We build welding cells for small fabrication shops and training centres, and we want our own six-axis arc welding robot arm in the catalogue. It should come complete on its stand, with torch and wire supply. Plan on 150 a year at a middle price: nobody buys it as a showpiece, but a shop has to trust it for years. We're a machine builder with a sand foundry next door. There's no money for dies or moulds, and our normal mills have well under a metre of travel. Anything longer waits for the one gantry.

It has to carry 3 kg at 1,915 mm, measured to the wrist centre, and repeat within 0.1 mm. I want 150°/s on the three main axes and 320°/s or better on the wrist axes. The base should turn at least 300° and the torch should tilt at least 100° either way. Put the shoulder 750 to 1,000 mm above the platform. Keep the lot under 300 kg with a full spool, so that a small forklift can place it. It lives in spatter, dust and the odd splash, so IP54.

It bolts to our cell platform, a 20 mm plate with four M16 threads on a 360 mm square. The tool face is ISO 9409-1-40-4-M6. It must carry a standard 300 mm spool with 15 kg of wire, and hold a bought air-cooled torch with a 26 mm collar. If the torch hits a fixture the arm must stop, and a new torch must sit where the old one did. Our cabinet has 200 V three-phase servo drives for 4,950 W of motors in all, plus 24 V. The feeder, hose package and welding source come from the welding supplier.

## Design

**What full stretch asks of the shoulder**

The hard case is 3 kg at the end of a long arm. I put the shoulder (J2) 170 mm ahead of the base axis and the elbow (J3) 760 mm further. The wrist centre is 975 mm along a forearm that lies 140 mm above the elbow. Elbow to wrist is √(975² + 140²) = 985 mm, so the reach is 170 + 760 + 985 = 1,915 mm.

My mass estimates are 22 kg for the upper arm, 16 for the elbow, 7 for the forearm tube and 11 for the wrist. Level and stretched, J2 holds 9.81 × (22 × 0.38 + 16 × 0.76 + 7 × 1.1 + 11 × 1.65 + 3 × 2.03) ≈ 515 N m.

The worst structural case is an emergency stop with the arm stretched upright. J2 can brake with 1,500 N m. The arm's inertia about the shoulder is about 63 kg m², so it slows at 24 rad/s² and pushes the shoulder sideways with about 1.25 kN. At the base face, 475 mm lower, that makes about 2,100 N m.

**Where to put the heavy things**

The spool set weighs about 22 kg. On the elbow it would add 22 × 9.81 × 0.76 = 164 N m, which takes J2 to about 680 N m. So it hangs on the turret, where it turns with the arm and loads only J1.

A parallel link would let the J3 motor sit at the shoulder. But a parallelogram locks when it folds flat, and I want 270° at the elbow. The motor and reducer go on the elbow instead: 7.3 kg, or 54 N m at J2. The upper arm stands to one side of the forearm's plane, with the J2 and J3 motors on the other side.

For J5 and J6 I could run nested shafts through the forearm from motors at the elbow. Two 0.68 kg motors in the wrist add only 1.36 × 9.81 × 1.52 = 20 N m at J2, so they go there and drive by toothed belts. That leaves the forearm hollow for wires.

**Six drives**

All motors are bought servos with brakes and absolute encoders. They add up to 2 × 1,800 + 750 + 400 + 2 × 100 = 4,950 W.

- **J1:** 1.8 kW through a 24:88 spur pair and a hollow 32.54:1 cycloidal reducer, 490 N m rated. The stretched arm has about 82 kg m² about J1, so rated torque brings the arm alone to 150°/s in about 0.44 s. A solid reducer with its motor on the axis would push the harness outside, where it would wrap round the base.
- **J2:** 1.8 kW and 121:1 give 580 N m against 515. Lifting quickly from full stretch uses the motor's short-time torque.
- **J3:** 750 W and 107.66:1 give 205 N m. The level forearm needs 9.81 × (7 × 0.35 + 11 × 0.89 + 3 × 1.27) ≈ 157 N m.
- **J4:** 400 W, a 40:60 spur pair and a hollow 50:1 strain-wave unit give 39 N m. Torch and wrist bent sideways need about 10.
- **J5:** 100 W and 80:1 give 17.5 N m. The payload, about 285 mm out, takes 8.4 N m and the swinging body about 2.
- **J6:** 100 W, a belt, a mitre pair and 50:1 give 10.5 N m. The torch set's centre lies about 40 mm off the axis, so 3 kg there takes 1.2 N m.

On J1 to J3 a tough steel pin in a polyurethane sleeve stops the axis 3° beyond the controller's limit. J4 has a hardened pin and a stop screw 2.3° beyond.

**Iron below the shoulder, aluminium above it**

At 150 a year a sand pattern pays and a die doesn't. Castings get 1.2° of draft in most places and 3 mm of stock on machined faces. Base and turret are iron, since their weight isn't lifted. From the shoulder outwards the castings are A356, because J2 has only 65 N m to spare at full stretch.

The upper arm is a hollow box with 8 mm walls, 98 × 58 mm at its waist. Even with the whole 1,500 N m there, bending is about 30 MPa. Sand-cast A356-T6 yields at about 165; the T6 must still be specified, and fatigue worked out. It is nearly a metre long, so it is the one gantry job, with both reducer seats cut in one set-up. A one-piece forearm would be 873 mm long and a second gantry job. I split it into a 459 mm tube, a turned neck and a 373 mm wrist housing. The tube's 80 mm barrel has 7 mm walls and sees about 9 MPa at 250 N m, or 21 at the emergency stop's 575.

The pedestal is S235: a 250 mm square column with 8 mm walls between two 20 mm plates. It is 400 mm high, which puts the shoulder 875 mm above the platform. Its foot takes the platform's four M16 screws.

The spur gears are case-hardened 16MnCr5. Brackets and flat plates are laser cut, and most small wrist parts are turned or milled.

**Wires that twist but don't wind up**

The harness climbs the J1 axis in a tube of 44 mm bore. Each lead has half a metre to twist in, so ±165° is 330° per metre, and I specify leads good for 360°. At J2 and J3 the conduits turn in swivels and the bundle twists over 1.8 m. The wrist leads run through the J4 reducer and start at keyed sockets in a junction box. The spool and the wire guide post are ready for the supplier's hoses. The feeder has no seat in the model yet; its place and weight must be agreed, and counted at J2 if the arm carries it.

**Torch and crashes**

A bought shock sensor opens the stop circuit when the torch strikes. A phenolic flange insulates it from the arm. Two jaws clamp the collar. The torch's nut against the jaws sets it lengthwise and a 4 mm pin sets its angle, so a new torch returns to the same place.

**Putting it together**

The J1 reducer goes between turret and base, and that group sits on the pedestal on two dowels, its foot bedded in sealant. Then come the J1 motor, J2 reducer, upper arm, J2 motor and elbow. The forearm is built and wired on the bench and goes on with six screws in open flutes. For service it comes off the same way, once the wrist leads' sockets are taken out of the junction box. Grease ports let J1 to J4 be refilled in place. The encoder batteries hang under a lid on the base and can be changed with the encoders still fed.

**Check against the brief**

- Reach 1,915 mm: met. Payload 3 kg: met for holding torque on the mass estimates, but the bearing in the J4 reducer limits the ramps. I estimate about 140 N m on it at rest and about 250 while moving, against a rating of 258, which leaves little to spare. For that, the controller's ramps give J1 to J3 about 1 s to reach speed when they start together at full stretch. On estimated masses that isn't a pass: weigh the parts, then set the ramps. The upright emergency stop puts 24 × (7 × 1.1 × 0.26 + 11 × 1.65 × 0.81 + 3 × 2.03 × 1.19) ≈ 575 N m on it; check its momentary rating, and cap J2's braking if that is less.
- Repeatability 0.1 mm: to be tested. Play in the J1 spur pair alone gives 0.16 / 66 / 32.54 × 1,915 ≈ 0.14 mm, so approach from one side or close up the gears.
- Speeds: to be tested. J2 needs 3,025 rpm, just above the motors' rated speed of about 3,000. J4, J5 and J6 are set for 360, 320 and 450°/s and need about 4,500, 4,270 and 3,800 rpm, which must be checked against the motors' speed curves.
- Base turn: met, 330°. Torch tilt: met, 120° either way.
- Shoulder height: met, 875 mm.
- Mass: about 257 kg with a full spool, so met by estimate; weigh the first one.
- IP54: O-rings, lip seals, gaskets and sealant are in place; to be tested. Bare joints would let splashes in to the 200 V wiring, so the connector plate and the upper arm's two covers sit on 1 mm rubber gaskets, squeezed to 0.85 mm. The junction box's edge crosses the 0.5 mm chamfer round the J4 tube seal, which a flat gasket would bridge, so the box gets flange sealant, renewed each time it comes off. The base is open below, so its foot is sealed to the pedestal in the same way. So is the forearm tube to the J4 shaft, because the wrist motors' 200 V leads run inside that joint. The earthing of the plate, the box and the two covers through their screws is to be tested too.
- Platform (four M16 on a 360 mm square), tool face (four M6 on a 40 mm circle), spool (300 mm, 15 kg), torch collar (26 mm) and 4,950 W: met.
- Crash stop and torch return: provided for; to be tested.
- Middle price: not costed.
- Years of trust: not shown; the life of reducers, bearings, belts and leads must be worked out for a shop's duty.

Two weak spots are in the castings. The turret's spool pad is 28 mm thick as cast but is fed through an 11 mm wall, so the foundry sets chills against it in the mould. A void may also form near the J1 seat, so the first casting should be sectioned there. Many cut and machined edges have no chamfer and must be deburred by hand.

design.py (build123d, millimetres) builds the pieces and their assembly, and ends with product, the parts list, where each made piece names the folder of its shop programs. Its other words: bodies: what moves as one, the first standing still; joins: how the copies of a body hold; joints: a tree, each at 0 in the pose drawn; stops: copies that meet at the end of a range; couples: gears, screws, belts and cables; cables: drawn only; order: each copy with the way it comes from, and how far; show: about six seconds of the product at work; stands: false if it is held, hung or bolted down; mounted: what a wall, door or bench holds; part_of: the larger machine; yearly: how many are made in a year; spec: the ratings, loads, sizes and flows of such a product; drives: what moves each axis; tools: tool points with their payload. Part 1 of 5:

FILE: design.py
"""Six-axis arc welding robot, 3 kg at 1,915 mm, on its pedestal, with torch and wire spool."""

import math
from bisect import bisect
from collections import namedtuple
from functools import cache
from itertools import accumulate

from build123d import *


# ---------------------------------------------------------------- axes
# In each link's frame x points forward, z up and y to the motors' side.
PLATFORM, PEDESTAL_HEIGHT = 20, 400  # the anchor screws go into the cell's platform plate
SHOULDER_X, SHOULDER_Z = 170, 475  # J2 from the middle of the base face
UPPER_ARM = 760  # J2 to J3
ELBOW_RISE = 140  # J3 to J4
FOREARM = 975  # along J4 to the wrist centre
FLANGE_X = 130  # wrist centre to tool flange
POSE = {"J1": -9.5, "J2": -25, "J3": 49, "J4": 26, "J5": 45, "J6": -12}  # from upright with a level forearm
RANGE = {"J1": (-165, 165), "J2": (-90, 155), "J3": (-200, 70), "J4": (-170, 170), "J5": (-120, 120), "J6": (-360, 360)}
OVERTRAVEL, J4_OVERTRAVEL = 3, 2.3  # from the controller's limits to the buffers of J1 to J3, and to the J4 stop

FOOT = Pos(0, 0, PLATFORM)
BASE = FOOT * Pos(0, 0, PEDESTAL_HEIGHT) * Rot(0, 0, 180)
TURRET = BASE * Rot(0, 0, POSE["J1"])
ARM = TURRET * Pos(SHOULDER_X, 0, SHOULDER_Z) * Rot(0, POSE["J2"], 0)
ELBOW = ARM * Pos(0, 0, UPPER_ARM) * Rot(0, POSE["J3"], 0)
FORE = ELBOW * Pos(0, 0, ELBOW_RISE) * Rot(POSE["J4"], 0, 0)
SWING = FORE * Pos(FOREARM, 0, 0) * Rot(0, POSE["J5"], 0)
TOOL = SWING * Rot(POSE["J6"], 0, 0)

# ---------------------------------------------------------------- shop sizes
STOCK = 3  # machining stock on castings
DRAFT = 1.2
FIT, TUBE_FIT = 0.03, 0.1  # comes off each spigot and sliding shaft; off the wide spigots in the forearm tube and the J6 cap, and off the stop block
PRESS, LIGHT_PRESS, PIN_PRESS, SEAL_PRESS = 0.02, 0.008, 0.03, 0.2  # interference of bearing rings and dowels; miniature bearings; pins in iron; rubber seals
SLIDE, FLOAT, DOWEL_PLAY = 0.01, 0.5, 0.02  # each bearing has one ring pressed and one sliding; the gap beside that ring; play in a dowel's second hole
SEAL_RING = 1  # thickness of the sealing rings under plugs and screw heads
GASKET_T, GASKET_GAP = 1, 0.85  # a flat gasket's thickness, loose and clamped
LEAD = 0.5  # lead-in chamfer
PITCH = {3: 0.5, 4: 0.7, 5: 0.8, 6: 1, 8: 1.25, 10: 1.5, 12: 1.75, 16: 2, 32: 1.5}  # M32: EN 60423 gland thread
TAP_DRILL = {3: 2.5, 4: 3.3, 5: 4.2, 6: 5, 8: 6.8, 10: 8.5, 12: 10.2, 32: 30.5}
CLEAR = {3: 3.4, 4: 4.5, 5: 5.5, 6: 6.6, 8: 9, 10: 11, 12: 13.5, 16: 18}
DRILL_POINT = 140
SCREW_HEAD = {3: (5.5, 2.5), 4: (7, 3), 5: (8.5, 4), 6: (10, 5), 8: (13, 6), 10: (16, 8), 12: (18, 10), 16: (24, 14)}  # ISO 4762: head, key
SUNK_HEAD = {4: (8.96, 2.5), 6: (13.44, 4)}  # ISO 10642: head, key

# Machined features. Each stands on a plane whose z points out of the metal.
Holes = namedtuple("Holes", "plane points d depth kind sink sunk fine cone", defaults=("drill", 0, 0, 0, 0))  # drill, tap or ream; counterbore; a fine pitch; countersink
Bore = namedtuple("Bore", "plane steps cored", defaults=(0,))  # steps: (diameter, depth, lead-in); cored: the hole as cast
Facing = namedtuple("Facing", "plane length width stock", defaults=(STOCK,))
RingFace = namedtuple("RingFace", "plane outer inner")
Pocket = namedtuple("Pocket", "plane length width radius depth")
Groove = namedtuple("Groove", "plane radius start end width depth")
Turned = namedtuple("Turned", "start outside inside lead", defaults=((), LEAD))  # steps along z: (diameter, to)
Gear = namedtuple("Gear", "module teeth start end backlash")
Motor = namedtuple("Motor", "side flange spigot spigot_h pcd screw stator brake length cap shaft shaft_l shoulder")
Cycloid = namedtuple("Cycloid", "spigot spigot_h flange flange_h nose output length case_pcd case_screw output_pcd output_screw")
Bearing = namedtuple("Bearing", "bore outside width inner")
Stop = namedtuple("Stop", "radius angle pin depth height buffer")  # a tough pin that bends before a casting breaks, in a polyurethane sleeve

WAYS = {"+X": (1, 0, 0), "-X": (-1, 0, 0), "+Y": (0, 1, 0), "-Y": (0, -1, 0), "+Z": (0, 0, 1), "-Z": (0, 0, -1)}
CENTRE = [(0, 0)]


def on(way, x=0, y=0, z=0):
    """The plane through a point that looks one way."""
    return Plane((x, y, z), x_dir=(0, 1, 0) if "X" in way else (1, 0, 0), z_dir=WAYS[way])


def polar(radius, angle):
    return radius * math.cos(math.radians(angle)), radius * math.sin(math.radians(angle))


def circle(count, pcd, first=0):
    return [polar(pcd / 2, first + 360 * k / count) for k in range(count)]


def corners(x, y):
    return [(x, y), (-x, y), (-x, -y), (x, -y)]


def flipped(points):
    """The same points, seen from the other side of a joint face."""
    return [(x, -y) for x, y in points]


def port(plane, depth, sunk=0):
    """A grease port, M10x1 to DIN 3852, spot-faced where it lies in a cast face."""
    return Holes(plane, CENTRE, 10, depth, "tap", 16 if sunk else 0, sunk, 1)


def earth_hole(plane):
    return Holes(plane, CENTRE, 5, 10, "tap")


def countersunk(plane, points, screw, depth):
    return Holes(plane, points, CLEAR[screw], depth, cone=SUNK_HEAD[screw][0])


def stop_hole(plane, stop, press):
    return Holes(plane, [polar(stop.radius, stop.angle)], stop.pin - press, stop.depth, "ream")


def zero_notch(plane, radius, angle, depth=6):
    """Half of an axis's zero mark, from this radius outward: at zero, a key of 4 mm drops into both halves."""
    outward = plane.from_local_coords((*polar(1, angle), 0)) - plane.origin
    return Pocket(Plane(plane.origin + outward * (radius + 9), x_dir=outward, z_dir=plane.z_dir), 18, 4, 2, depth)


# ---------------------------------------------------------------- bought drives
MOTOR_110 = Motor(110, 12, 95, 5, 130, 8, 130, 190, 226, 76, 19, 55, 8)  # 1.8 kW, J1 and J2
MOTOR_80 = Motor(80, 8, 70, 3, 90, 5, 120, 165, 200, 76, 19, 35, 6)  # 750 W, J3
MOTOR_60 = Motor(60, 7, 50, 3, 70, 4, 105, 141, 175, 58, 14, 30, 6)  # 400 W, J4
MOTOR_40 = Motor(40, 5, 30, 2.5, 46, 4, 55, 85, 104, 38, 8, 25, 4)  # 100 W, J5 and J6
J1_UNIT = Cycloid(182, 18, 222, 20, 176, 152, 50, 204, 8, 125, 10)  # hollow, size 50C
J2_UNIT = Cycloid(160, 22, 183, 22, 156, 140, 47, 171, 6, 110, 10)  # size 60N
J3_UNIT = Cycloid(113, 18, 133, 16, 110, 94, 44, 123, 5, 74, 8)  # size 25N
J1_CASE_SCREWS, CASE_SCREWS, OUTPUT_SCREWS = 12, 16, 9
RATIO = {"J1": 32.54, "J2": 121, "J3": 107.66, "J4": 50, "J5": 80, "J6": 50}
INPUT_GEAR_END, INPUT_GEAR_GRIP = 14, 51  # toothed length; from the motor shaft's end to the tip
J4_FLANGE, J4_PILOT, J4_OUTPUT_H, J4_SHAFT, J4_HOLLOW = 110, 86, 34, 42, 28  # hollow strain wave unit, size 25
J4_CASE_POINTS = circle(9, 100)[1:]  # the pinion takes the ninth place
J4_OUTPUT_POINTS, J4_WHEEL_POINTS = circle(8, 60, 22.5), circle(4, 35, 45)
WAVE_FLANGE, WAVE_FLANGE_H, WAVE_SPIGOT, WAVE_SPIGOT_H, WAVE_OUTPUT, WAVE_OUTPUT_H = 80, 8, 62, 12, 50, 18  # size 17
WAVE_CASE_POINTS, WAVE_OUTPUT_POINTS = circle(6, 72), circle(8, 36, 22.5)
B6813, B6818, B6807, B688 = Bearing(65, 85, 10, 71), Bearing(90, 115, 13, 98), Bearing(35, 47, 7, 39), Bearing(8, 16, 5, 10.6)
KEY = {19: (6, 24), 14: (5, 14)}  # DIN 6885: width and length by shaft
KEYWAY = {19: 12.3, 14: 9.3}  # the hub's groove, from the axis
ROUND_PLUG, SMALL_PLUG, FITTING, SWIVEL, COUPLER = 64, 14, 32, 14, (22, 40)  # lengths
CONDUIT, GLAND_THREAD, BUNDLE = 34.5, 32, 23  # corrugated conduit NW 29, and the bundle of leads in it
BUFFER_H = 22
SMALL_SHAFT, SHAFT_FLAT = 8, 3.5  # wrist shafts, and their flat from the axis


def output_points(unit):
    """A reducer's output screws; the harness passes between two of them."""
    return circle(OUTPUT_SCREWS, unit.output_pcd, {J1_UNIT: 0, J2_UNIT: 30, J3_UNIT: 10}[unit])


# ---------------------------------------------------------------- pedestal
PLATE = 20
FOOT_SIDE, FOOT_RADIUS, FOOT_POINTS = 440, 35, corners(180, 180)
COLUMN_SIDE, COLUMN_WALL, COLUMN_RADIUS = 250, 8, 12
TOP_SIDE, TOP_RADIUS, FOOT_OPENING = 340, 45, 120
BASE_POINTS = corners(124, 148) + corners(148, 124)
BASE_DOWEL, BASE_DOWELS = 10, [(0, 154), (0, -154)]  # the base sits on them with a hole and a slot
FOOT_CUTS = [Holes(on("+Z", z=PLATE), FOOT_POINTS, CLEAR[16], PLATE + 1)]
TOP_CUTS = [Holes(on("+Z", z=PLATE), BASE_POINTS, 12, PLATE + 4, "tap"), Holes(on("+Z", z=PLATE), BASE_DOWELS, BASE_DOWEL - PRESS, 15, "ream")]

# ---------------------------------------------------------------- base
BASE_SIDE, BASE_CORNER, BASE_FLANGE_H = 336, 42, 22
DRUM, DRUM_H = 300, 130
BOX_X, BOX_WIDTH, BOX_H, BOX_WALL = -232, 150, 120, 10
DECK_UNDER, DECK_TOP = 40, 62  # the J1 unit's output stands on the deck
CABLE_TUBE_D, CABLE_TUBE_POINTS = 50, circle(4, 66, 45)
J1_STOP, STOP_BLOCK, STOP_BLOCK_SUNK = Stop(131, 0, 20, 26, 24, 30), (20, 24, 42), 20  # the block is keyed in a pocket
STOP_SEAT = on("+Z", -J1_STOP.radius, 0, DRUM_H - STOP_BLOCK_SUNK)
WEEP_HOLE = Holes(on("-Y", 0, -DRUM / 2 - 1, DECK_TOP + 8.5), CENTRE, 8, 62)  # drains the well at its lowest point
BOX_FACE = on("-X", BOX_X, 0, BOX_H / 2)
BOX_POINTS = corners(70, 50) + [(70, 0), (-70, 0)]
BATTERY_PAD, BATTERY_WELL, BATTERY_LID_T, BATTERY_LID_POINTS = (58, 126), (42, 100), 5, corners(20, 56)  # the board hangs under the lid
BATTERY_SEAT = on("+Z", -195, 0, 135)
BOARD, BOARD_T, BOARD_POINTS, BOARD_PLUG, SPACER = (96, 38), 1.6, corners(44, 15), (43, 0), 8
CELL_HOLDERS, HOLDER_PEGS = [(-36, 9), (-36, -9)], [(2.75, 6), (49.23, -6)]  # Keystone 2460 AA holders, from their plus pins
BATTERY_LID_CUTS = [countersunk(on("+Z", z=BATTERY_LID_T), BATTERY_LID_POINTS, 4, BATTERY_LID_T + 1),
                    Holes(on("-Z"), [(y, x) for x, y in BOARD_POINTS], 3, BATTERY_LID_T + 1.5, "tap")]
BASE_BOLTS = Holes(on("+Z", z=BASE_FLANGE_H), BASE_POINTS, CLEAR[12], BASE_FLANGE_H + 4, sink=22, sunk=1.5)
J1_OUTPUT_BOLTS = Holes(on("-Z", z=DECK_UNDER), output_points(J1_UNIT), CLEAR[10], 28)
J1_INLET, BASE_EARTH = on("-Z", 0, -46, DECK_UNDER), on("-Z", 0, 46, DECK_UNDER)
J1_GREASE_WAY = Pocket(Plane((0, -35, DECK_TOP), x_dir=(0, 1, 0), z_dir=(0, 0, 1)), 28, 8, 4, 2)  # from the inlet to the reducer's bore
BASE_CUTS = {
    "foot": [Facing(on("-Z", -32), 410, 344), Holes(on("-Z"), BASE_DOWELS[:1], BASE_DOWEL + DOWEL_PLAY, 13, "ream"),
             Pocket(Plane((0, BASE_DOWELS[0][1], 0), x_dir=(0, 1, 0), z_dir=(0, 0, -1)), BASE_DOWEL + 3, BASE_DOWEL + DOWEL_PLAY, BASE_DOWEL / 2 + DOWEL_PLAY / 2, 13)],
    "under": [RingFace(on("-Z", z=DECK_UNDER), 164, 40), J1_OUTPUT_BOLTS,
              Bore(on("-Z", z=DECK_UNDER), [(55.4, 1.5, 0), (CABLE_TUBE_D, 28, LEAD)], 44), Holes(on("-Z", z=DECK_UNDER), CABLE_TUBE_POINTS, 4, 8, "tap"),
              port(J1_INLET, 10), Holes(J1_INLET, CENTRE, 5, DECK_TOP - DECK_UNDER + 1), earth_hole(BASE_EARTH)],
    "top": [RingFace(on("+Z", z=DRUM_H), 304, 228), Bore(on("+Z", z=DECK_TOP + 4), [(J1_UNIT.output, 4, LEAD)], 44), J1_GREASE_WAY, BASE_BOLTS,
            Pocket(STOP_SEAT.offset(STOP_BLOCK_SUNK), *STOP_BLOCK[:2], 4, STOP_BLOCK_SUNK), Holes(STOP_SEAT, CENTRE, 8, 16, "tap"), zero_notch(on("+Z", z=DRUM_H), DRUM / 2 - 6, 0),
            Facing(BATTERY_SEAT, BATTERY_PAD[0] + 4, BATTERY_PAD[1] + 6), Holes(BATTERY_SEAT, BATTERY_LID_POINTS, 4, 9, "tap")],
    "rear": [Facing(BOX_FACE, 160, 132), Holes(BOX_FACE, BOX_POINTS, 4, 10, "tap")],
    "side": [WEEP_HOLE],
}
CONNECTOR_T, CONNECTOR_CUTOUT, CONNECTOR_POINTS = 5, (35, 82), corners(16, 51.5)  # heavy-duty connector, size 16B
HOOD_GLAND, NIPPLE_AT = (-15, 90), (-50, 38)
CONNECTOR_FACE = BOX_FACE.offset(GASKET_GAP + CONNECTOR_T)
CONNECTOR = CONNECTOR_FACE.location
CONNECTOR_CUTS = [Holes(on("+Z", z=CONNECTOR_T), CONNECTOR_POINTS, 4, CONNECTOR_T + 2, "tap"), port(on("+Z", *NIPPLE_AT, CONNECTOR_T), CONNECTOR_T + 2.5)]
STOP_BLOCK_CUTS = [Holes(on("+Z", z=STOP_BLOCK[2]), CENTRE, CLEAR[8], STOP_BLOCK[2] + 1, sink=14, sunk=9)]
J1_TUBE = Turned(DECK_UNDER - 4, [(76, DECK_UNDER), (CABLE_TUBE_D - FIT, 200)], [(44, 200)], 1)
J1_CABLES, J1_CLAMP_Z, CLAMP_T = [(-8, 13, 9), (-14, -6, 6), (7, 12, 9), (-14, 3, 6), (6, -6, BUNDLE)], 48, 12  # x, y and diameter in the tube
J1_TUBE_CUTS = [Holes(on("-Z", z=J1_TUBE.start), CABLE_TUBE_POINTS, CLEAR[4], 5)]

# ---------------------------------------------------------------- turret
SKIRT, SKIRT_Z, SKIRT_TOP = 320, DRUM_H + 2, 176
TUB_RADIUS, TUB_SIDE, TUB_WALL, TUB_FLOOR, TUB_CEILING = 158, 136, 11, 185, 171
TUB_ROWS = [(160, 1), (180, 1), (200, 5), (225, 19), (260, 41), (300, 67), (340, 92), (370, 105), (400, 113)]  # height, lean of the front
TUB_RIM = [(320, 392), (258, 392), (205, 357), (4, 357), (-6, 380), (-22, 380), (-76, 268), (-120, 213), (-200, 211)]
FAR_RIM, FAR_DECK = 282, 194  # the far wall stays under the upper arm and clears the J1 motor
HEAD_RADIUS, HEAD_FAR, HEAD_NEAR, J2_MOTOR_Y, HEAD_BOSS = 117, -50, 50, 60, 138
NECK_FRONT, NECK_FOOT, NECK_LEAN, NECK_KNEE, NECK_WALL = (268, 380), 66, 12, 360, 12  # the lug runs down into the tub's front wall, and on to its floor as a box
NECK_FLOOR = TUB_FLOOR + 14
J1_SEAT_Z, J1_MOTOR_Z, J1_MOTOR_ANGLE = DECK_TOP + J1_UNIT.length, 195, 255
J1_PINION, J1_WHEEL = Gear(1.5, 24, 139, 158, 0.08), Gear(1.5, 88, 140, 156, 0.08)
J1_MOTOR_AT = polar(J1_PINION.module * (J1_PINION.teeth + J1_WHEEL.teeth) / 2, J1_MOTOR_ANGLE)
J1_BEARING_Z, J1_WHEEL_POINTS, J1_SLEEVE_TOP = 158, circle(6, 82), 143
J2_STOP, J3_STOP, STOP_PLAY = Stop(122, 0, 20, 34, 26, 30), Stop(93, 25, 16, 34, 26, 26), 2
J2_ZERO, J3_ZERO = 120, 180  # where the zero marks stand
PAD_Y, BRACKET_POINTS = 150, [(55, 248), (-45, 248)]
BRACKET_SEAT = on("+Y", 15, PAD_Y, 243)
J1_SEAT, J1_MOTOR_SEAT = on("-Z", z=J1_SEAT_Z), on("+Z", *J1_MOTOR_AT, J1_MOTOR_Z)
J2_SEAT, J2_MOTOR_SEAT = on("-Y", SHOULDER_X, HEAD_FAR, SHOULDER_Z), on("+Y", SHOULDER_X, J2_MOTOR_Y, SHOULDER_Z)
TURRET_GLAND = on("-Y", 88, -163, 250)
J2_FILL, J2_DRAIN = on("+Y", SHOULDER_X, J2_MOTOR_Y, SHOULDER_Z + 68), on("+X", SHOULDER_X + HEAD_BOSS, 0, SHOULDER_Z)
SCUPPER = Pocket(Plane((-95, -120, FAR_DECK + 4), x_dir=(0, 1, 0), z_dir=(0, 0, 1)), 64, 26, 10, FAR_DECK + 4.5 - TUB_FLOOR)  # the tub drains over the skirt, clear of the base's well
EYE_SEATS = [on("+Z", SHOULDER_X, -20, SHOULDER_Z + HEAD_RADIUS - 2), on("+Z", -118, -45, 203), on("+Z", -106, 68, 203)]  # for three DIN 580 M12 eyebolts round the centre of mass
TURRET_HOLDING, HOLDING_BOSS = [(104, 72), (104, -72), (-126, 10)], (20, 15)  # for the holding screws, in bosses that stand well above the scupper
TURRET_HOLDING_HOLES = Holes(on("-Z", z=TUB_CEILING), flipped(TURRET_HOLDING), 6.8, TUB_FLOOR + HOLDING_BOSS[1] + 1 - TUB_CEILING)
J1_OUTLET = on("+Z", -48, 48, J1_MOTOR_Z)


def motor_points(motor):
    return circle(4, motor.pcd, 45)


def motor_seat(motor, depth):
    """The step for the O-ring, and the spigot's bore."""
    return [(motor.spigot + 5.4, 1.5, 0), (motor.spigot, depth, LEAD)]


TURRET_CUTS = {
    "under": [RingFace(J1_SEAT, 232, 172), Bore(J1_SEAT, [(J1_UNIT.spigot, 20, 1)], 176), Holes(J1_SEAT, circle(J1_CASE_SCREWS, J1_UNIT.case_pcd), 8, 17, "tap"),
              RingFace(on("-Z", z=J1_BEARING_Z), 108, 50), Bore(on("-Z", z=J1_BEARING_Z), [(B6813.outside, B6813.width, LEAD), (79, 14, 0), (56, 32, 0)], 50),
              stop_hole(on("-Z", z=J1_BEARING_Z), J1_STOP, PIN_PRESS), zero_notch(on("-Z", z=SKIRT_Z), SKIRT / 2 - 6, 0), TURRET_HOLDING_HOLES],
    "top": [Facing(on("+Z", -18, -38, J1_MOTOR_Z), 124, 206), Bore(J1_MOTOR_SEAT, motor_seat(MOTOR_110, 6), 46),
            Holes(J1_MOTOR_SEAT, motor_points(MOTOR_110), 8, 14.5, "tap"), Bore(on("+Z", z=J1_MOTOR_Z), [(65, 8, LEAD)], 50), port(J1_OUTLET, 27), SCUPPER,
            *(cut for seat in EYE_SEATS for cut in (RingFace(seat, 32, 0), Holes(seat, CENTRE, 12, 21, "tap")))],
    "far": [RingFace(J2_SEAT, 228, 150), Bore(J2_SEAT, [(J2_UNIT.spigot, 26, 1)], J2_UNIT.spigot - 2 * STOCK), Holes(J2_SEAT, circle(CASE_SCREWS, J2_UNIT.case_pcd), 6, 15, "tap"),
            RingFace(J2_SEAT.shift_origin(J2_SEAT.origin + Vector(J2_STOP.radius, 0, 0)), 68, 0), stop_hole(J2_SEAT, J2_STOP, PIN_PRESS), zero_notch(J2_SEAT, 104, J2_ZERO),
            RingFace(TURRET_GLAND, 62, 0), Holes(TURRET_GLAND, CENTRE, GLAND_THREAD, 33, "tap")],
    "near": [Facing(J2_MOTOR_SEAT.shift_origin(J2_MOTOR_SEAT.origin + Vector(0, 0, 12)), 130, 154), Bore(J2_MOTOR_SEAT, motor_seat(MOTOR_110, 26), 89),
             Holes(J2_MOTOR_SEAT, motor_points(MOTOR_110), 8, 14.5, "tap"), port(J2_FILL, 28),
             Facing(BRACKET_SEAT, 170, 80), Holes(on("+Y", y=PAD_Y), [(x, -z) for x, z in BRACKET_POINTS], 12, 29, "tap")],
    "front": [port(J2_DRAIN, 12, 1), Holes(J2_DRAIN, CENTRE, 8, 44)],
}
J1_PINION_BLANK = Turned(J1_PINION.start, [(38.9, J1_PINION.end), (30, J1_MOTOR_Z - MOTOR_110.shoulder)], [(MOTOR_110.shaft, J1_MOTOR_Z - MOTOR_110.shoulder)])
J1_WHEEL_BLANK = Turned(J1_WHEEL.start, [(134.9, J1_WHEEL.end), (70, J1_BEARING_Z), (B6813.bore + PRESS, 168)], [(96, J1_SLEEVE_TOP), (53, 168)])
J1_WHEEL_CUTS = [Holes(on("+Z", z=J1_WHEEL.end), J1_WHEEL_POINTS, CLEAR[5], 14, sink=10, sunk=5.5)]

# ---------------------------------------------------------------- upper arm
ARM_WALL, HUB_GAP, HUB_FAR, HARNESS_Y = 8, 3, -172, -132  # the cover seats stand just proud of the shank: the casting lies on them for milling
J3_SEAT_Y, J3_MOTOR_Y = -45, 40
ARM_ROWS = [(s, -near, -far, -half, half, 5, 5, 0) for s, half, far, near in (
    (0, 78, -146, -92), (45, 76, -148, -94), (85, 67, -152, -98), (125, 57, -158, -103), (185, 51, -166, -109), (380, 49, -171, -113),
    (580, 49, -168, -110), (645, 52, -159, -103), (690, 57, -152, -97), (725, 59, -148, -94), (760, 59, -146, -92))]
Hub = namedtuple("Hub", "z radius knee end_radius seat_y unit cavity web pocket cover_pcd stop lug lug_box")
LOW_HUB = Hub(0, 110, -92, 90, HEAD_FAR, J2_UNIT, 188, 16, 142, 158, J2_STOP, 132, (-140, 0, 50))
HIGH_HUB = Hub(UPPER_ARM, 87, -82, 72, J3_SEAT_Y, J3_UNIT, 138, 18, 108, 124, J3_STOP, 101, (-62, 62, -40))
HUB_COVER_T = 6
OUTPUT_WASHER, HOLDING_HOLE = {10: (10.5, 25, 4), 8: (8.4, 21, 4)}, 13  # DIN 7349; every third hole of a hub takes the head of a holding screw


def hub_planes(hub):
    """The hub's rim, the face under the output screws, and the cover's seat."""
    return on("+Y", 0, hub.seat_y - HUB_GAP, hub.z), on("-Y", 0, hub.seat_y - hub.unit.length - hub.web, hub.z), on("-Y", 0, HUB_FAR, hub.z)


def hub_cuts(hub, start, end, zero):
    """The reducer's side, where the buffer runs from start to end before it meets the lug, and the cover's side."""
    rim, web, seat = hub_planes(hub)
    stop, depth, points = hub.stop, hub.unit.length - HUB_GAP, output_points(hub.unit)
    turn, width = OVERTRAVEL - math.degrees(STOP_PLAY / 2 / stop.radius), stop.buffer + STOP_PLAY
    return ([RingFace(rim, 2 * hub.lug + 2, hub.cavity - 10), Bore(rim, [(hub.cavity, depth - 5, 1)], hub.cavity - 8),
             RingFace(rim.offset(5 - depth), hub.cavity - 2, hub.unit.output - 10), Bore(rim.offset(5 - depth), [(hub.unit.output, 5, LEAD)]),
             Groove(rim, stop.radius, start - turn, end + turn, width, stop.height - HUB_GAP + 1), zero_notch(rim, stop.radius - width / 2 - 5, -zero)],
            [RingFace(seat, 2 * hub.end_radius + 4, hub.pocket - 4), RingFace(web, hub.pocket - 4, 0), Holes(web, points, CLEAR[hub.unit.output_screw], hub.web + 1),
             Holes(seat, circle(4, hub.cover_pcd, 45), 5, 12, "tap"), Holes(web, points[::3], HOLDING_HOLE, hub.web + 1)])


LOW_CUTS = hub_cuts(LOW_HUB, -RANGE["J2"][1], -RANGE["J2"][0], J2_ZERO)
HIGH_CUTS = hub_cuts(HIGH_HUB, *(end - J3_STOP.angle for end in RANGE["J3"]), J3_ZERO)
ARM_EARTH = on("-Y", 24, hub_planes(LOW_HUB)[1].origin.Y)
ARM_CUTS = {"far": [*LOW_CUTS[1], *HIGH_CUTS[1], earth_hole(ARM_EARTH)], "near": LOW_CUTS[0] + HIGH_CUTS[0]}
HUB_COVER_CUTS = [Holes(on("+Z", z=HUB_COVER_T), CENTRE, GLAND_THREAD, HUB_COVER_T + 3.5, "tap")]

# ---------------------------------------------------------------- elbow
DISC_RADIUS, DISC_TOP, DISC_NEAR, DISC_FAR = 90, 71, 32, 42
BARREL, BARREL_REAR, BARREL_FRONT, BARREL_PAD = 136, 25, 140, 70
J4_SEAT_X, J4_BEARING_X, J4_STOP_X = 68, 118, 110
J4_PINION, J4_WHEEL = Gear(1, 40, 40, 56, 0.06), Gear(1, 60, 41, 55, 0.06)
J4_MOTOR_Y, GEAR_CASE_Y = J4_PINION.module * (J4_PINION.teeth + J4_WHEEL.teeth) / 2, 85
J3_SEAT, J3_MOTOR_SEAT = on("-Y", y=J3_SEAT_Y), on("+Y", y=J3_MOTOR_Y)
J3_STOP_SEAT = J3_SEAT.shift_origin(J3_SEAT.from_local_coords((*polar(J3_STOP.radius, J3_STOP.angle), 0)))
J4_REAR, J4_FRONT = on("-X", BARREL_REAR, 0, ELBOW_RISE), on("+X", BARREL_FRONT, 0, ELBOW_RISE)
J4_MOTOR_SEAT = on("-X", BARREL_REAR, J4_MOTOR_Y, ELBOW_RISE)
J4_TOP = on("+Z", z=ELBOW_RISE + BARREL_PAD)
J4_FILL, J4_DRAIN = on("+Z", 56, 0, ELBOW_RISE + BARREL_PAD), on("+Y", 57, GEAR_CASE_Y, ELBOW_RISE)
J3_FILL, J3_DRAIN = on("+Z", -30, -8, DISC_TOP), on("-Z", 0, -8, -DISC_RADIUS)
JUNCTION, JUNCTION_Y, JUNCTION_POINTS = (72, 56, 70), -19, [(0, 23), (0, -23)]
COUPLER_POINTS = [(-18, 8), (0, 8), (18, 8), (-9, -8), (9, -8)]
POWER_COUPLERS, SIGNAL_COUPLERS, SENSOR_COUPLER = (0, 4), (2, 3), 1  # their places, for J5 and J6; each kind has a coding of its own
# The conduit crosses the upper arm's plane in front of the elbow, the one place that the arm never reaches
CONDUIT_AT, SHELF_T, SHELF_Y, SHELF_WIDTH, SHELF_REAR, SHELF_FLANGE = (205, -125, 177), 5, -82, 24, 22, 56
SHELF_SEAT, SHELF_POINTS = on("+Z", z=ELBOW_RISE - 1), [(62, SHELF_Y), (118, SHELF_Y)]
SHELF_CUTS = [countersunk(SHELF_SEAT.offset(SHELF_T), SHELF_POINTS, 6, SHELF_T + 1), Holes(on("-Y", *CONDUIT_AT), CENTRE, GLAND_THREAD, SHELF_T + 3.5, "tap")]
SHELF_BEND, SHELF_FRONT = 6, CONDUIT_AT[0] + SHELF_FLANGE / 2
TIE_X, TIE_WIDTH, TIE_T = (34, 150), 4.8, 1.3
JUNCTION_SEAT = on("-X", BARREL_REAR, JUNCTION_Y, ELBOW_RISE)
J4_CASE_BOLTS = Holes(J4_REAR, J4_CASE_POINTS, CLEAR[5], J4_SEAT_X - BARREL_REAR + 1, sink=10, sunk=7)
ELBOW_CUTS = {
    "far": [RingFace(J3_SEAT, 172, 104), RingFace(J3_STOP_SEAT, 40, 0),
            Bore(J3_SEAT, [(J3_UNIT.spigot, 25, 1)], 107), Holes(J3_SEAT, circle(CASE_SCREWS, J3_UNIT.case_pcd), 5, 11, "tap"),
            stop_hole(J3_SEAT, J3_STOP, PIN_PRESS), zero_notch(J3_SEAT, 78, J3_ZERO)],
    "near": [RingFace(J3_MOTOR_SEAT, 128, 58), Bore(J3_MOTOR_SEAT, motor_seat(MOTOR_80, 24), 64), Holes(J3_MOTOR_SEAT, motor_points(MOTOR_80), 5, 13.5, "tap")],
    "front": [RingFace(J4_FRONT, 150, 100), Bore(J4_FRONT, [(120, 8, LEAD), (B6818.outside - PRESS, BARREL_FRONT - J4_BEARING_X, LEAD), (111, BARREL_FRONT - J4_SEAT_X, 0)], 78),
              Bore(on("+X", J4_SEAT_X, 0, ELBOW_RISE), [(J4_PILOT, 11, LEAD)], 78), zero_notch(J4_FRONT, 64, 90)],
    "rear": [Facing(on("-X", BARREL_REAR, 12, ELBOW_RISE), 152, 76), Bore(J4_MOTOR_SEAT, motor_seat(MOTOR_60, 44)), Bore(J4_REAR, [(35, 7, LEAD), (28, 16, 0)]),
             Holes(J4_MOTOR_SEAT, motor_points(MOTOR_60), 4, 9.5, "tap"), J4_CASE_BOLTS, Holes(JUNCTION_SEAT, JUNCTION_POINTS, 4, 8, "tap")],
    "plugs": [Holes(J4_TOP, [(J4_STOP_X, 0)], 12, 18, "tap", 24, 1), port(J4_FILL, 12, 1), Holes(J4_FILL, CENTRE, 4, 33),
              port(J4_DRAIN, 14, 1), port(J3_FILL, 23, 1), port(J3_DRAIN, 32, 2)],
    "ledge": [Pocket(on("+Z", 90, SHELF_Y - 3, ELBOW_RISE + STOCK), 112, SHELF_WIDTH + 8, 10, STOCK + 1), Holes(SHELF_SEAT, SHELF_POINTS, 6, 13, "tap")],
}
JUNCTION_WALL = 6
JUNCTION_BACK = on("+Z", z=JUNCTION[2])
JUNCTION_CUTS = {"open": [Pocket(on("-Z", 1.5), 63, 36, 7, JUNCTION[2] - JUNCTION_WALL), Holes(on("-Z"), JUNCTION_POINTS, CLEAR[4], JUNCTION[2] / 2 + 1)],
                 "back": [Holes(JUNCTION_BACK, COUPLER_POINTS, 12, JUNCTION_WALL + 2.5, "tap", fine=1), Holes(JUNCTION_BACK, JUNCTION_POINTS, CLEAR[4], JUNCTION[2] / 2 + 1, sink=8, sunk=6.5)]}
# The J4 stop screw, from under its head: only the short tip stands in the dog's way
STOP_SCREW, STOP_SCREW_HEX, STOP_SCREW_RELIEF, STOP_SCREW_RING = Turned(-29.5, [(6, -24.5), (12, 0), (22, 8)]), 19, (9.4, 3), (12.7, 18, 1.5)
J4_PINION_BLANK = Turned(BARREL_REAR + MOTOR_60.shoulder, [(24, J4_PINION.start), (41.9, J4_PINION.end)], [(MOTOR_60.shaft, J4_PINION.end)])
J4_WHEEL_RECESS, J4_WHEEL_WEB = 44, (44.5, 50)  # one recess takes all four screw heads; the web's two faces
J4_WHEEL_BLANK = Turned(J4_WHEEL.start, [(61.9, J4_WHEEL.end)], [(J4_WHEEL_RECESS, J4_WHEEL_WEB[0]), (J4_HOLLOW, J4_WHEEL_WEB[1]), (J4_SHAFT, J4_WHEEL.end)])
J4_WHEEL_CUTS = [Holes(on("-Z", z=J4_WHEEL_WEB[0]), J4_WHEEL_POINTS, CLEAR[3], 6)]

# ---------------------------------------------------------------- forearm
TUBE_REAR, TUBE_FRONT, TUBE_D, TUBE_WALL, TUBE_FLANGE, NECK_D = 155, 614, 80, 7, 124, 104
TUBE_POINTS, NECK_POINTS, WRIST_POINTS = circle(6, 108), circle(6, 88), circle(4, 60, 45)
FLUTE_X, FLUTE_FLOOR, FLUTE_WIDTH, FLUTE_LENGTH = 172, 43, 24, 150
FORE_DOWEL, TUBE_DOWEL_AT, WRIST_DOWEL_AT = 6, [(0, -54)], [(0, 44)]  # one clocks the tube to the shaft, the other neck and wrist to the tube
J4_OUTPUT_X, J4_WEB_X, J4_DOG, J4_TUBE_POINTS = J4_SEAT_X + J4_OUTPUT_H, 122, 5, circle(3, 38)
J4_SHAFT_BLANK = Turned(J4_OUTPUT_X - 3, [(40 - FIT, J4_OUTPUT_X), (80, J4_BEARING_X - 1), (B6818.bore - SLIDE, J4_BEARING_X + B6818.width + FLOAT), (96, BARREL_FRONT - 7.5),
                                          (100, BARREL_FRONT + 1.5), (128, TUBE_REAR), (84 - TUBE_FIT, TUBE_REAR + 4)], [(25, J4_WEB_X), (74, TUBE_REAR + 4)])
J4_SHAFT_CUTS = {"front": [Holes(on("+Z", z=TUBE_REAR), TUBE_POINTS, 6, 15.5, "tap"), Holes(on("+Z", z=J4_WEB_X), J4_OUTPUT_POINTS, CLEAR[5], 21),
                           Holes(on("+Z", z=J4_WEB_X), J4_TUBE_POINTS, 3, 7, "tap"), Bore(on("+Z", z=J4_WEB_X), [(30.4, 1.5, 0)], 25),
                           Holes(on("+Z", z=TUBE_REAR), TUBE_DOWEL_AT, FORE_DOWEL - PRESS, 9, "ream"), zero_notch(on("+Z", z=TUBE_REAR), 60, 90, 14)],
                 "dog": [Holes(on("-Y", 0, -40, J4_STOP_X), CENTRE, J4_DOG - PRESS, 9.5, "ream")]}
J4_TUBE, J4_SLEEVE = Turned(BARREL_REAR - 1, [(25 - FIT, J4_WEB_X), (46, J4_WEB_X + 3)], [(22, J4_WEB_X + 3)]), 20.5
J4_TUBE_CUTS = [Holes(on("+Z", z=J4_WEB_X + 3), J4_TUBE_POINTS, CLEAR[3], 4)]
TUBE_CUTS = {
    "rear": [RingFace(on("-X", TUBE_REAR), 130, 74), Bore(on("-X", TUBE_REAR), [(84, 6, LEAD)], 78), Holes(on("-X", TUBE_REAR), TUBE_POINTS, CLEAR[6], 19),
             Holes(on("-X", TUBE_REAR), flipped(TUBE_DOWEL_AT), FORE_DOWEL + DOWEL_PLAY, 8, "ream")],
    "front": [RingFace(on("+X", TUBE_FRONT), 110, 46), Bore(on("+X", TUBE_FRONT), [(56, 6, LEAD)], 50), Holes(on("+X", TUBE_FRONT), NECK_POINTS, 6, 15, "tap"),
              Holes(on("+X", TUBE_FRONT), WRIST_DOWEL_AT, FORE_DOWEL - PRESS, 12, "ream")],
    "flutes": [Pocket(Plane((FLUTE_X + FLUTE_LENGTH / 2, *polar(TUBE_FLANGE / 2, a)), x_dir=(1, 0, 0), z_dir=(0, *polar(1, a))), FLUTE_LENGTH, FLUTE_WIDTH, 6, TUBE_FLANGE / 2 - FLUTE_FLOOR)
               for a in range(0, 360, 60)],
}
WRIST_REAR, NECK_SEAT_X = 655, 626
WRIST_LEADS, NECK_CLAMP_X = [*((y, z, 5) for y, z in corners(5, 5)), (0, 0, 4)], 630
NECK_BLANK = Turned(TUBE_FRONT - 5, [(56 - TUBE_FIT, TUBE_FRONT), (NECK_D, WRIST_REAR), (44 - FIT, WRIST_REAR + 4)], [(34, WRIST_REAR + 4)])
NECK_CUTS = [*(Pocket(Plane((*polar(51, a), WRIST_REAR), x_dir=(*polar(1, a), 0), z_dir=(0, 0, 1)), 28, 20, 8, WRIST_REAR - NECK_SEAT_X) for a in range(0, 360, 60)),
             Holes(on("+Z", z=NECK_SEAT_X), NECK_POINTS, CLEAR[6], 13), Holes(on("+Z", z=WRIST_REAR), WRIST_POINTS, 6, 13, "tap"),
             Holes(on("+Z", z=WRIST_REAR), WRIST_DOWEL_AT, FORE_DOWEL + 0.1, WRIST_REAR - TUBE_FRONT + 1)]

# ---------------------------------------------------------------- wrist
WRIST_RADIUS, WRIST_SIDE, WRIST_WALL, WRIST_FLOOR, WRIST_WEB = 53, 68, 7, 58, 50
FORK_X, FORK_HALF, WRIST_INSIDE_X, ACCESS = 888, 46.5, 669, 72
COVER_REAR, COVER_H, COVER_INSIDE, COVER_SEAT = 722, 24, 42.5, 4.5
COVER_MIDDLE, COVER_SPAN = (COVER_REAR + FOREARM) / 2, FOREARM - COVER_REAR
COVER_POINTS = [*((COVER_SPAN / 2 + x, y) for x, y in (polar(48, 70), polar(48, -70))), (0, 48), (0, -48),
                *((x - COVER_SPAN / 2, y) for x, y in (polar(48, 100), polar(48, 180), polar(48, -100)))]
BELT_PITCH, PULLEY_TEETH, BELT_WIDTH, BELT_LENGTH = 5, 20, 9, {"J5": 450, "J6": 600}  # HTD 5M
BELT_SPAN = {axis: (length - BELT_PITCH * PULLEY_TEETH) / 2 for axis, length in BELT_LENGTH.items()}
PULLEY_D, PULLEY_Y, GROOVE_WIDTH, GROOVE_DEPTH = 30.7, 67, 3.1, 2.15
PULLEY_BLANK = Turned(0, [(22, 7), (36, 8.5), (PULLEY_D, 18.5), (22.07, 20)], [(SMALL_SHAFT, 20)], 0.3)
PULLEY_RING = Turned(18.5, [(36, 20)], [(22, 20)], 0.1)  # on the motors' pulleys only: the belt slips on over the open end of the driven one
PULLEY_GROOVES = [Pocket(Plane((*polar(PULLEY_D / 2 - GROOVE_DEPTH + GROOVE_WIDTH, a), 18.5), x_dir=(*polar(1, a), 0), z_dir=(0, 0, 1)), 2 * GROOVE_WIDTH, GROOVE_WIDTH, GROOVE_WIDTH / 2, 9.7)
                  for a in range(0, 360, 360 // PULLEY_TEETH)]
PULLEY_CUTS = [Holes(on("+Y", 0, 11, 3.5), CENTRE, 3, 8.5, "tap")]
MOTOR_PLATE_T, PLATE_POINTS, PLATE_SLOT = 5, [(22, 31), (22, -31), (-31, 0)], (4, 2)  # the slots' play forward and back
SENSOR_SOCKET, SENSOR_PLUG = on("+Z", 858, -30, WRIST_RADIUS), (18, 24)  # with the height and length of its angled plug
WRIST_SEATS = {"J5": on("+Y", FOREARM, WRIST_FLOOR), "J6": on("-Y", FOREARM, -WRIST_FLOOR)}
PLATE_SEATS = {axis: seat.shift_origin(seat.origin - Vector(BELT_SPAN[axis], 0, 0)) for axis, seat in WRIST_SEATS.items()}
SIDES = {"J5": on("+Y", COVER_MIDDLE, WRIST_SIDE), "J6": on("-Y", COVER_MIDDLE, -WRIST_SIDE)}
WRIST_CUTS = {
    **{axis: [Facing(side, 376, 112), Pocket(side, COVER_SPAN + 2 * COVER_INSIDE, 2 * COVER_INSIDE, COVER_INSIDE, WRIST_SIDE - WRIST_FLOOR),
              Bore(WRIST_SEATS[axis], [(WAVE_SPIGOT, 12.5, LEAD)], 56), Holes(WRIST_SEATS[axis], WAVE_CASE_POINTS, 4, 13.5, "tap"),
              Holes(side, COVER_POINTS, 4, 9, "tap"), Holes(PLATE_SEATS[axis], PLATE_POINTS, 4, 9.5, "tap")] for axis, side in SIDES.items()},
    "rear": [Facing(on("-X", WRIST_REAR), 116, 112), Bore(on("-X", WRIST_REAR), [(44, 15, LEAD)], 38), Holes(on("-X", WRIST_REAR), WRIST_POINTS, CLEAR[6], 15),
             Holes(on("-X", WRIST_REAR), flipped(WRIST_DOWEL_AT), FORE_DOWEL + DOWEL_PLAY, 8, "ream")],
    "front": [Bore(on("+X", FORK_X), [(ACCESS, 11, 0)], ACCESS - 6), zero_notch(on("+X", FOREARM + WRIST_RADIUS), FORK_HALF - 8, 180, 5)],
    "top": [Holes(SENSOR_SOCKET, CENTRE, 16, WRIST_WALL + 3.5, "tap", fine=1.5)],
}
COVER_RECESSES = [Plane((x, y, COVER_H), x_dir=(x - max(-COVER_SPAN / 2, min(x, COVER_SPAN / 2)), y, 0), z_dir=(0, 0, 1)) for x, y in COVER_POINTS]
COVER_CUTS = {"under": [Facing(on("-Z"), 364, 112)],
              "top": [*(Pocket(plane.shift_origin(plane.origin + plane.x_dir * 3), 14, 8, 4, COVER_H - COVER_SEAT) for plane in COVER_RECESSES),
                      Holes(on("+Z", z=COVER_SEAT), COVER_POINTS, CLEAR[4], COVER_SEAT + 0.2)]}
MOTOR_PLATE_CUTS = [Bore(on("+Z", z=MOTOR_PLATE_T), [(MOTOR_40.spigot, MOTOR_PLATE_T + 0.5, 0.3)], 28), Holes(on("+Z", z=MOTOR_PLATE_T), motor_points(MOTOR_40), 4, MOTOR_PLATE_T + 1.5, "tap")]

# The swinging body holds the mitre pair that brings the J6 drive round the corner
SWING_RADIUS, SWING_HALF, SWING_NECK, SWING_FRONT = 44, 43.5, 85, 65
TRUNNION_D, TRUNNION_POINTS, NOSE_D, MITRE_BACK = 44, circle(4, 52, 45), 40, 26
MITRE_MODULE, MITRE_TEETH, MITRE_FACE, MITRE_SCREW_Z = 1.25, 20, 5.5, 20
FLANGE_T, FLANGE_PROUD = 17, 6  # the tool flange's thickness, and how far its rim stands out of the cap
J5_OUTPUT_Y, J5_WEB_Y, J6_SEAT_X, CAP_END = WRIST_FLOOR - WAVE_OUTPUT_H, 30, FLANGE_X - FLANGE_T - WAVE_OUTPUT_H, FLANGE_X - FLANGE_PROUD
SWING_CUTS = {
    "far": [RingFace(on("-Y", y=-SWING_HALF), 94, 34), Bore(on("-Y", y=-SWING_HALF), [(TRUNNION_D, SWING_HALF + J5_WEB_Y, LEAD)]), Holes(on("-Y", y=-SWING_HALF), TRUNNION_POINTS, 3, 8.5, "tap")],
    "near": [RingFace(on("+Y", y=SWING_HALF), 94, 0), Bore(on("+Y", y=SWING_HALF), [(WAVE_OUTPUT, SWING_HALF - J5_OUTPUT_Y, LEAD)]), Holes(on("+Y", y=J5_OUTPUT_Y), WAVE_OUTPUT_POINTS, CLEAR[3], 11)],
    "front": [RingFace(on("+X", SWING_FRONT), 90, 30), Bore(on("+X", SWING_FRONT), [(NOSE_D, 58, LEAD)], 34), Holes(on("+X", SWING_FRONT), WAVE_CASE_POINTS, 4, 10, "tap"),
              zero_notch(on("+X", SWING_FRONT), 40, 180, 9)],
}
TRUNNION_END, J5_BEARING_Y = 66, 54
TRUNNION = Turned(MITRE_BACK, [(TRUNNION_D - FIT, SWING_HALF), (60, SWING_HALF + 5), (B6807.inner - 0.5, J5_BEARING_Y - FLOAT), (B6807.bore - SLIDE, J5_BEARING_Y + B6807.width + FLOAT), (30, TRUNNION_END)],
                  [(B688.outside, MITRE_BACK + B688.width), (14, TRUNNION_END - B688.width - 0.1), (B688.outside, TRUNNION_END)], 0.3)  # 0.1 of end float for the cross shaft
TRUNNION_CUTS = [Holes(on("+Z", z=SWING_HALF + 5), TRUNNION_POINTS, CLEAR[3], 6)]
BEARING_CAP = Turned(J5_BEARING_Y - 1, [(WAVE_SPIGOT - FIT, WRIST_FLOOR), (WAVE_FLANGE, WRIST_FLOOR + WAVE_FLANGE_H)], [(B6807.outside - PRESS, J5_BEARING_Y + B6807.width), (43, WRIST_FLOOR + WAVE_FLANGE_H)])
BEARING_CAP_CUTS = [Holes(on("+Z", z=WRIST_FLOOR + WAVE_FLANGE_H), WAVE_CASE_POINTS, CLEAR[4], WAVE_FLANGE_H + 1)]
MITRE_END = [(SMALL_SHAFT - FIT, MITRE_BACK), (B688.bore + LIGHT_PRESS, MITRE_BACK + B688.width)]
CROSS_SHAFT = Turned(11, [*MITRE_END, (10.5, TRUNNION_END - B688.width), (B688.bore + LIGHT_PRESS, TRUNNION_END), (SMALL_SHAFT - FIT, 83)], (), 0.3)
CROSS_SHAFT_CUTS = [Pocket(on("+Y", 0, SMALL_SHAFT / 2, z), 16, 6, 2, SMALL_SHAFT / 2 - SHAFT_FLAT) for z in (MITRE_SCREW_Z, PULLEY_Y + 3.5)]
J6_REAR_X, J6_SCREW_X = J6_SEAT_X - WAVE_FLANGE_H, 78
# The J6 shaft's nose stops on the shoulder of the unit's input shaft; its bearing passes through the housing's bore and floats there
J6_SHAFT = Turned(11, [*MITRE_END, (10.5, J6_REAR_X - 22), (18, J6_REAR_X - 1), (11.5, J6_REAR_X)], (), 0.3)
J6_SHAFT_CUTS = {"end": [Holes(on("+Z", z=J6_REAR_X), CENTRE, SMALL_SHAFT, 18, "ream")], "side": [CROSS_SHAFT_CUTS[0], Holes(on("+Y", 0, 9, J6_SCREW_X), CENTRE, 3, 6.5, "tap")]}
J6_HOUSING = Turned(MITRE_BACK, [(NOSE_D - FIT, SWING_FRONT), (84, J6_REAR_X - 3), (WAVE_FLANGE - TUBE_FIT, J6_REAR_X)], [(B688.outside, J6_REAR_X - 26), (24, J6_REAR_X)])
J6_HOUSING_CUTS = [Holes(on("+Z", z=J6_REAR_X), WAVE_CASE_POINTS, CLEAR[4], J6_REAR_X - SWING_FRONT + 1)]
J6_CAP = Turned(J6_REAR_X - 2.8, [(84, CAP_END)], [(WAVE_FLANGE, J6_SEAT_X), (WAVE_SPIGOT, CAP_END)])

J6_CAP_CUTS = [Holes(on("+Z", z=CAP_END), WAVE_CASE_POINTS, CLEAR[4], 30, sink=7.5, sunk=7), zero_notch(on("+Z", z=CAP_END), 33, 270, 1)]

# Tool flange: ISO 9409-1-40-4-M6
TOOL_POINTS, TOOL_DOWEL_AT, TOOL_PILOT = circle(4, 40, 45), [(0, 20)], 25
TOOL_FLANGE = Turned(FLANGE_X - FLANGE_T - 3, [(20 - FIT, FLANGE_X - FLANGE_T), (WAVE_OUTPUT, FLANGE_X)], [(10, FLANGE_X - 6), (TOOL_PILOT, FLANGE_X)])
TOOL_FLANGE_CUTS = [Holes(on("+Z", z=FLANGE_X), WAVE_OUTPUT_POINTS, CLEAR[3], FLANGE_T + 1, sink=6, sunk=4.5), Holes(on("+Z", z=FLANGE_X), TOOL_POINTS, 6, 11, "tap"),
                    Holes(on("+Z", z=FLANGE_X), TOOL_DOWEL_AT, 6 - PRESS, 6, "ream"), zero_notch(on("+Z", z=FLANGE_X), 22.5, 270, FLANGE_PROUD - 1)]

# ---------------------------------------------------------------- torch set
SENSOR_X, SENSOR_END, SENSOR_POINTS, HOLDER_POINTS = 146, 240, circle(4, 78, 45), circle(4, 34, 45)
SENSOR_BLOCK, SENSOR_LEAD, SPIRAL = (26, 30), on("-Y", 176, -13, 48), 12  # the switch's block, and its spiral cord
INSULATOR = Turned(CAP_END + 1, [(88, SENSOR_X)], [(WAVE_OUTPUT + FIT, FLANGE_X), (16, SENSOR_X)])  # centred on the flange's rim
INSULATOR_CUTS = [Holes(on("+Z", z=SENSOR_X), TOOL_POINTS, CLEAR[6], 17, sink=13, sunk=10.5), Holes(on("+Z", z=SENSOR_X), SENSOR_POINTS, 4, 12, "tap"),
                  Holes(on("+Z", z=SENSOR_X), TOOL_DOWEL_AT, 6.1, 17)]
HOLDER_T, HOLDER_WIDTH, HOLDER_TOP, HOLDER_FOOT, HOLDER_END, HOLDER_BEND = 16, 42, 58, -34, 415, 12
TORCH_Z, TORCH_COLLAR, TORCH_BEND, TORCH_BEND_X, TORCH_BEND_RADIUS, TORCH_NECK, NOZZLE = 98, 26, 38, 438, 70, 41, 80
HANDLE_X, JAW, JAW_TOP, JAW_GAP = 192, 30, 130, 1
JAW_X = HOLDER_END - JAW / 2
TORCH_PIN, TORCH_NUT = (4, 12), (32, 13)  # the pin keys the torch's collar, so that a new torch stands where the old one did
TORCH_NUT_X = HOLDER_END - JAW - TORCH_NUT[1]
JAW_FOOT_POINTS, JAW_POINTS = [(-8.5, 11), (8.5, 11)], [(0, 21), (0, -21)]
HOLDER_CUTS = {"foot": [Holes(on("-X", SENSOR_END), HOLDER_POINTS, CLEAR[5], HOLDER_T + 1), Holes(on("-X", SENSOR_END), CENTRE, 16, HOLDER_T + 2, "ream")],
               "end": [Holes(on("-Z", JAW_X, 0, HOLDER_TOP - HOLDER_T), JAW_FOOT_POINTS, CLEAR[6], HOLDER_T + 1)]}
FIXED_JAW_CUTS = [Holes(on("-Z", JAW_X, 0, HOLDER_TOP), JAW_FOOT_POINTS, 6, 11.5, "tap"), Holes(on("+Y", JAW_X, -JAW_GAP / 2, TORCH_Z), JAW_POINTS, 5, 14, "tap"),
                  Holes(on("+Y", JAW_X, -TORCH_COLLAR / 2, TORCH_Z), CENTRE, TORCH_PIN[0] - PRESS, 8.8, "ream")]
CLAMPING_JAW_CUTS = [Holes(on("+Y", JAW_X, HOLDER_WIDTH / 2, TORCH_Z), JAW_POINTS, CLEAR[5], HOLDER_WIDTH / 2, sink=10, sunk=5)]

# ---------------------------------------------------------------- spool set
SPOOL_AT, BRACKET_T, CASE_RADIUS, CASE_DEPTH, LID_DEPTH, CASE_WALL = (-220, 438), 8, 164, 76, 70, 3
LID_RIDGES, SPOOL_Z, SPOOL_WIDTH = (59, 91, 116, 142), 16, 103
BRACKET_OUTLINE = [(86, 232), (86, 263), (-33, 362), (-332, 571), (-380, 620), (-468, 506), (-76, 266), (-72, 230)]
POST_AT, POST_D, POST_LENGTH, CLAMP_POINTS = (-442, 516), 38, 102, [(-377, 594), (-398, 571)]
SPOOL = Plane((SPOOL_AT[0], PAD_Y + BRACKET_T, SPOOL_AT[1]), x_dir=(-1, 0, 1), z_dir=(0, 1, 0))
CASE_POINTS, CASE_BOSS, NOSE_X, NOSE_Y = [(90, -10), (-90, 10)], 14, 186, -78
LID_POINTS = [(-22, 173), (22, 173), (NOSE_X - 13, 13 - CASE_RADIUS)]
POST = Turned(0, [(POST_D, POST_LENGTH)], (), 2)
POST_CUTS = [Holes(on("-Z"), CENTRE, 10, 26, "tap"), Holes(on("+Z", z=POST_LENGTH), CENTRE, 6, 6)]


# ================================================================ features
def half_section(points):
    """The half section through (diameter, z) points, ready to revolve about Z."""
    with BuildSketch(Plane.XZ) as half:
        Polygon(*[(d / 2, z) for d, z in points], align=None)
    return half.sketch


def spun(points, plane=Plane.XY, radius=0):
    """The solid of revolution through (diameter, z) points; radius rounds the corners off the axis."""
    with BuildPart() as part:
        with BuildSketch(Plane.XZ) as half:
            Polygon(*[(d / 2, z) for d, z in points], align=None)
            if radius:
                fillet(half.vertices().filter_by(lambda v: v.X > 1e-6), radius)
        revolve(axis=Axis.Z)
    return plane.location * part.part


def rod(d, start, end, plane=Plane.XY):
    return plane.location * Solid.make_cylinder(d / 2, end - start, Plane.XY.offset(start))


def rounded_box(length, width, radius, start, end, plane=Plane.XY):
    with BuildPart() as part:
        with BuildSketch(Plane.XY.offset(start)):
            if radius >= width / 2:
                SlotOverall(length, width)
            else:
                RectangleRounded(length, width, radius)
        extrude(amount=end - start)
    return plane.location * part.part


def outline(points, radius=0):
    with BuildSketch() as sketch:
        Polygon(*points, align=None)
        if radius:
            fillet(sketch.vertices(), radius)
    face = sketch.face()
    return face if face.normal_at().Z > 0 else -face


def oblong(x0, x1, y0, y1, radius=0):
    return outline([(x0, y0), (x1, y0), (x1, y1), (x0, y1)], radius)


def drawn(face, up, down=0, plane=Plane.XY, edge=(0, 0), draft=DRAFT):
    """An outline drawn out of the parting both ways with draft, its end edges rounded."""
    halves = []
    for amount, radius, below in ((up, edge[0], False), (down, edge[1], True)):
        if amount:
            with BuildPart() as half:
                extrude(face, amount=amount, taper=draft)
                if radius:
                    fillet(half.faces().sort_by(Axis.Z)[-1].edges(), radius)
            halves.append(half.solid().mirror(Plane.XY) if below else half.solid())
    return plane.location * (halves[0] + halves[1] if len(halves) > 1 else halves[0])


def prism(face, start, end, plane=Plane.XY):
    return plane.offset(start).location * Solid.extrude(face, (0, 0, end - start))


def stepped(start, steps, lead, sign):
    """(diameter, z) points along steps, with a lead-in on each outside corner. sign: 1 for a shaft, -1 for a bore."""
    points = []
    for k, (d, end) in enumerate(steps):
        ends = []
        for z, way, other in ((start, 1, k - 1), (end, -1, k + 1)):
            rise = sign * (d - steps[other][0]) if 0 <= other < len(steps) else math.inf
            size = min(lead, rise / 4)
            ends.append([(d - sign * 2 * size, z), (d, z + way * size)][::way] if rise > 0.5 else [(d, z)])
        points += ends[0] + ends[1]
        start = end
    return points


def turned_section(blank):
    inside = stepped(blank.start, blank.inside, blank.lead, -1) or [(0, blank.start), (0, blank.outside[-1][1])]
    return half_section(stepped(blank.start, blank.outside, blank.lead, 1) + inside[::-1])


def thread_pitch(holes):
    return holes.fine or PITCH.get(holes.d, 0)


def drilled_depth(holes):
    """How deep the drill's full diameter goes."""
    return holes.depth + {"drill": 0, "tap": 2.5 * thread_pitch(holes), "ream": 1}[holes.kind]


def drill_size(holes):
    return {"drill": holes.d, "tap": holes.d - holes.fine if holes.fine else TAP_DRILL.get(holes.d), "ream": round(holes.d - 0.2, 1)}[holes.kind]


def cutters(feature):
    """The room that a machined feature takes out."""
    plane, over = feature.plane, STOCK + 2
    if isinstance(feature, Holes):
        d, depth = drill_size(feature), drilled_depth(feature)
        points = [(0, over), (feature.sink, over), (feature.sink, -feature.sunk), (feature.d, -feature.sunk)] if feature.sink else [(0, 1), (feature.d, 1)]
        if feature.cone:
            points = [(0, 1), (feature.cone + 2, 1), (feature.d, (feature.d - feature.cone) / 2)]
        if feature.kind != "drill":
            points += [(feature.d, -feature.depth), (d, -feature.depth)]
        hole = spun(points + [(d, -depth), (0, -depth - d / 2 / math.tan(math.radians(DRILL_POINT / 2)))])
        return [plane.location * Pos(*at) * hole for at in feature.points]
    if isinstance(feature, Bore):
        points, top = [(0, 1)], 0
        for d, depth, lead in feature.steps:
            points += [(d + 2 * lead, 1)] * (top == 0) + [(d + 2 * lead, -top)] * bool(top or lead) + [(d, -top - lead)] * bool(lead) + [(d, -depth)]
            top = depth
        return [spun(points + [(0, -top)], plane)]
    if isinstance(feature, Facing):
        return [prism(oblong(-feature.length / 2, feature.length / 2, -feature.width / 2, feature.width / 2), 0, over + 2, plane)]
    if isinstance(feature, RingFace):
        return [spun([(feature.inner, 0), (feature.outer, 0), (feature.outer, over + 2), (feature.inner, over + 2)], plane)]
    if isinstance(feature, Pocket):
        return [rounded_box(feature.length, feature.width, feature.radius, -feature.depth, 2, plane)]
    with BuildPart() as groove:
        with BuildSketch(Plane.XY.offset(-feature.depth)):
            SlotArc(Edge.make_circle(feature.radius, start_angle=feature.start, end_angle=feature.end), feature.width)
        extrude(amount=feature.depth + 1)
    return [plane.location * groove.part]


def machine(*lists):
    """Takes the features out of the part that is being built."""
    for features in lists:
        for feature in features:
            add(cutters(feature), mode=Mode.SUBTRACT)


def plain_holes(points, d, start, end, plane=Plane.XY):
    add([Pos(plane.from_local_coords((*at, 0)) - plane.origin) * rod(d, start, end, plane) for at in points], mode=Mode.SUBTRACT)


def tooth_flank(module, teeth, backlash):
    """(radius, half angle) along an involute flank of 20 degrees, from the root to the tip."""
    pitch = module * teeth / 2
    base, root, tip = pitch * math.cos(math.radians(20)), pitch - 1.25 * module, pitch + module
    involute = lambda r: math.tan(a := math.acos(min(base / r, 1))) - a
    half = (math.pi * module / 2 - backlash) / (2 * pitch) + involute(pitch)
    return [(r, math.degrees(half - involute(r))) for r in (root, pitch, tip)]
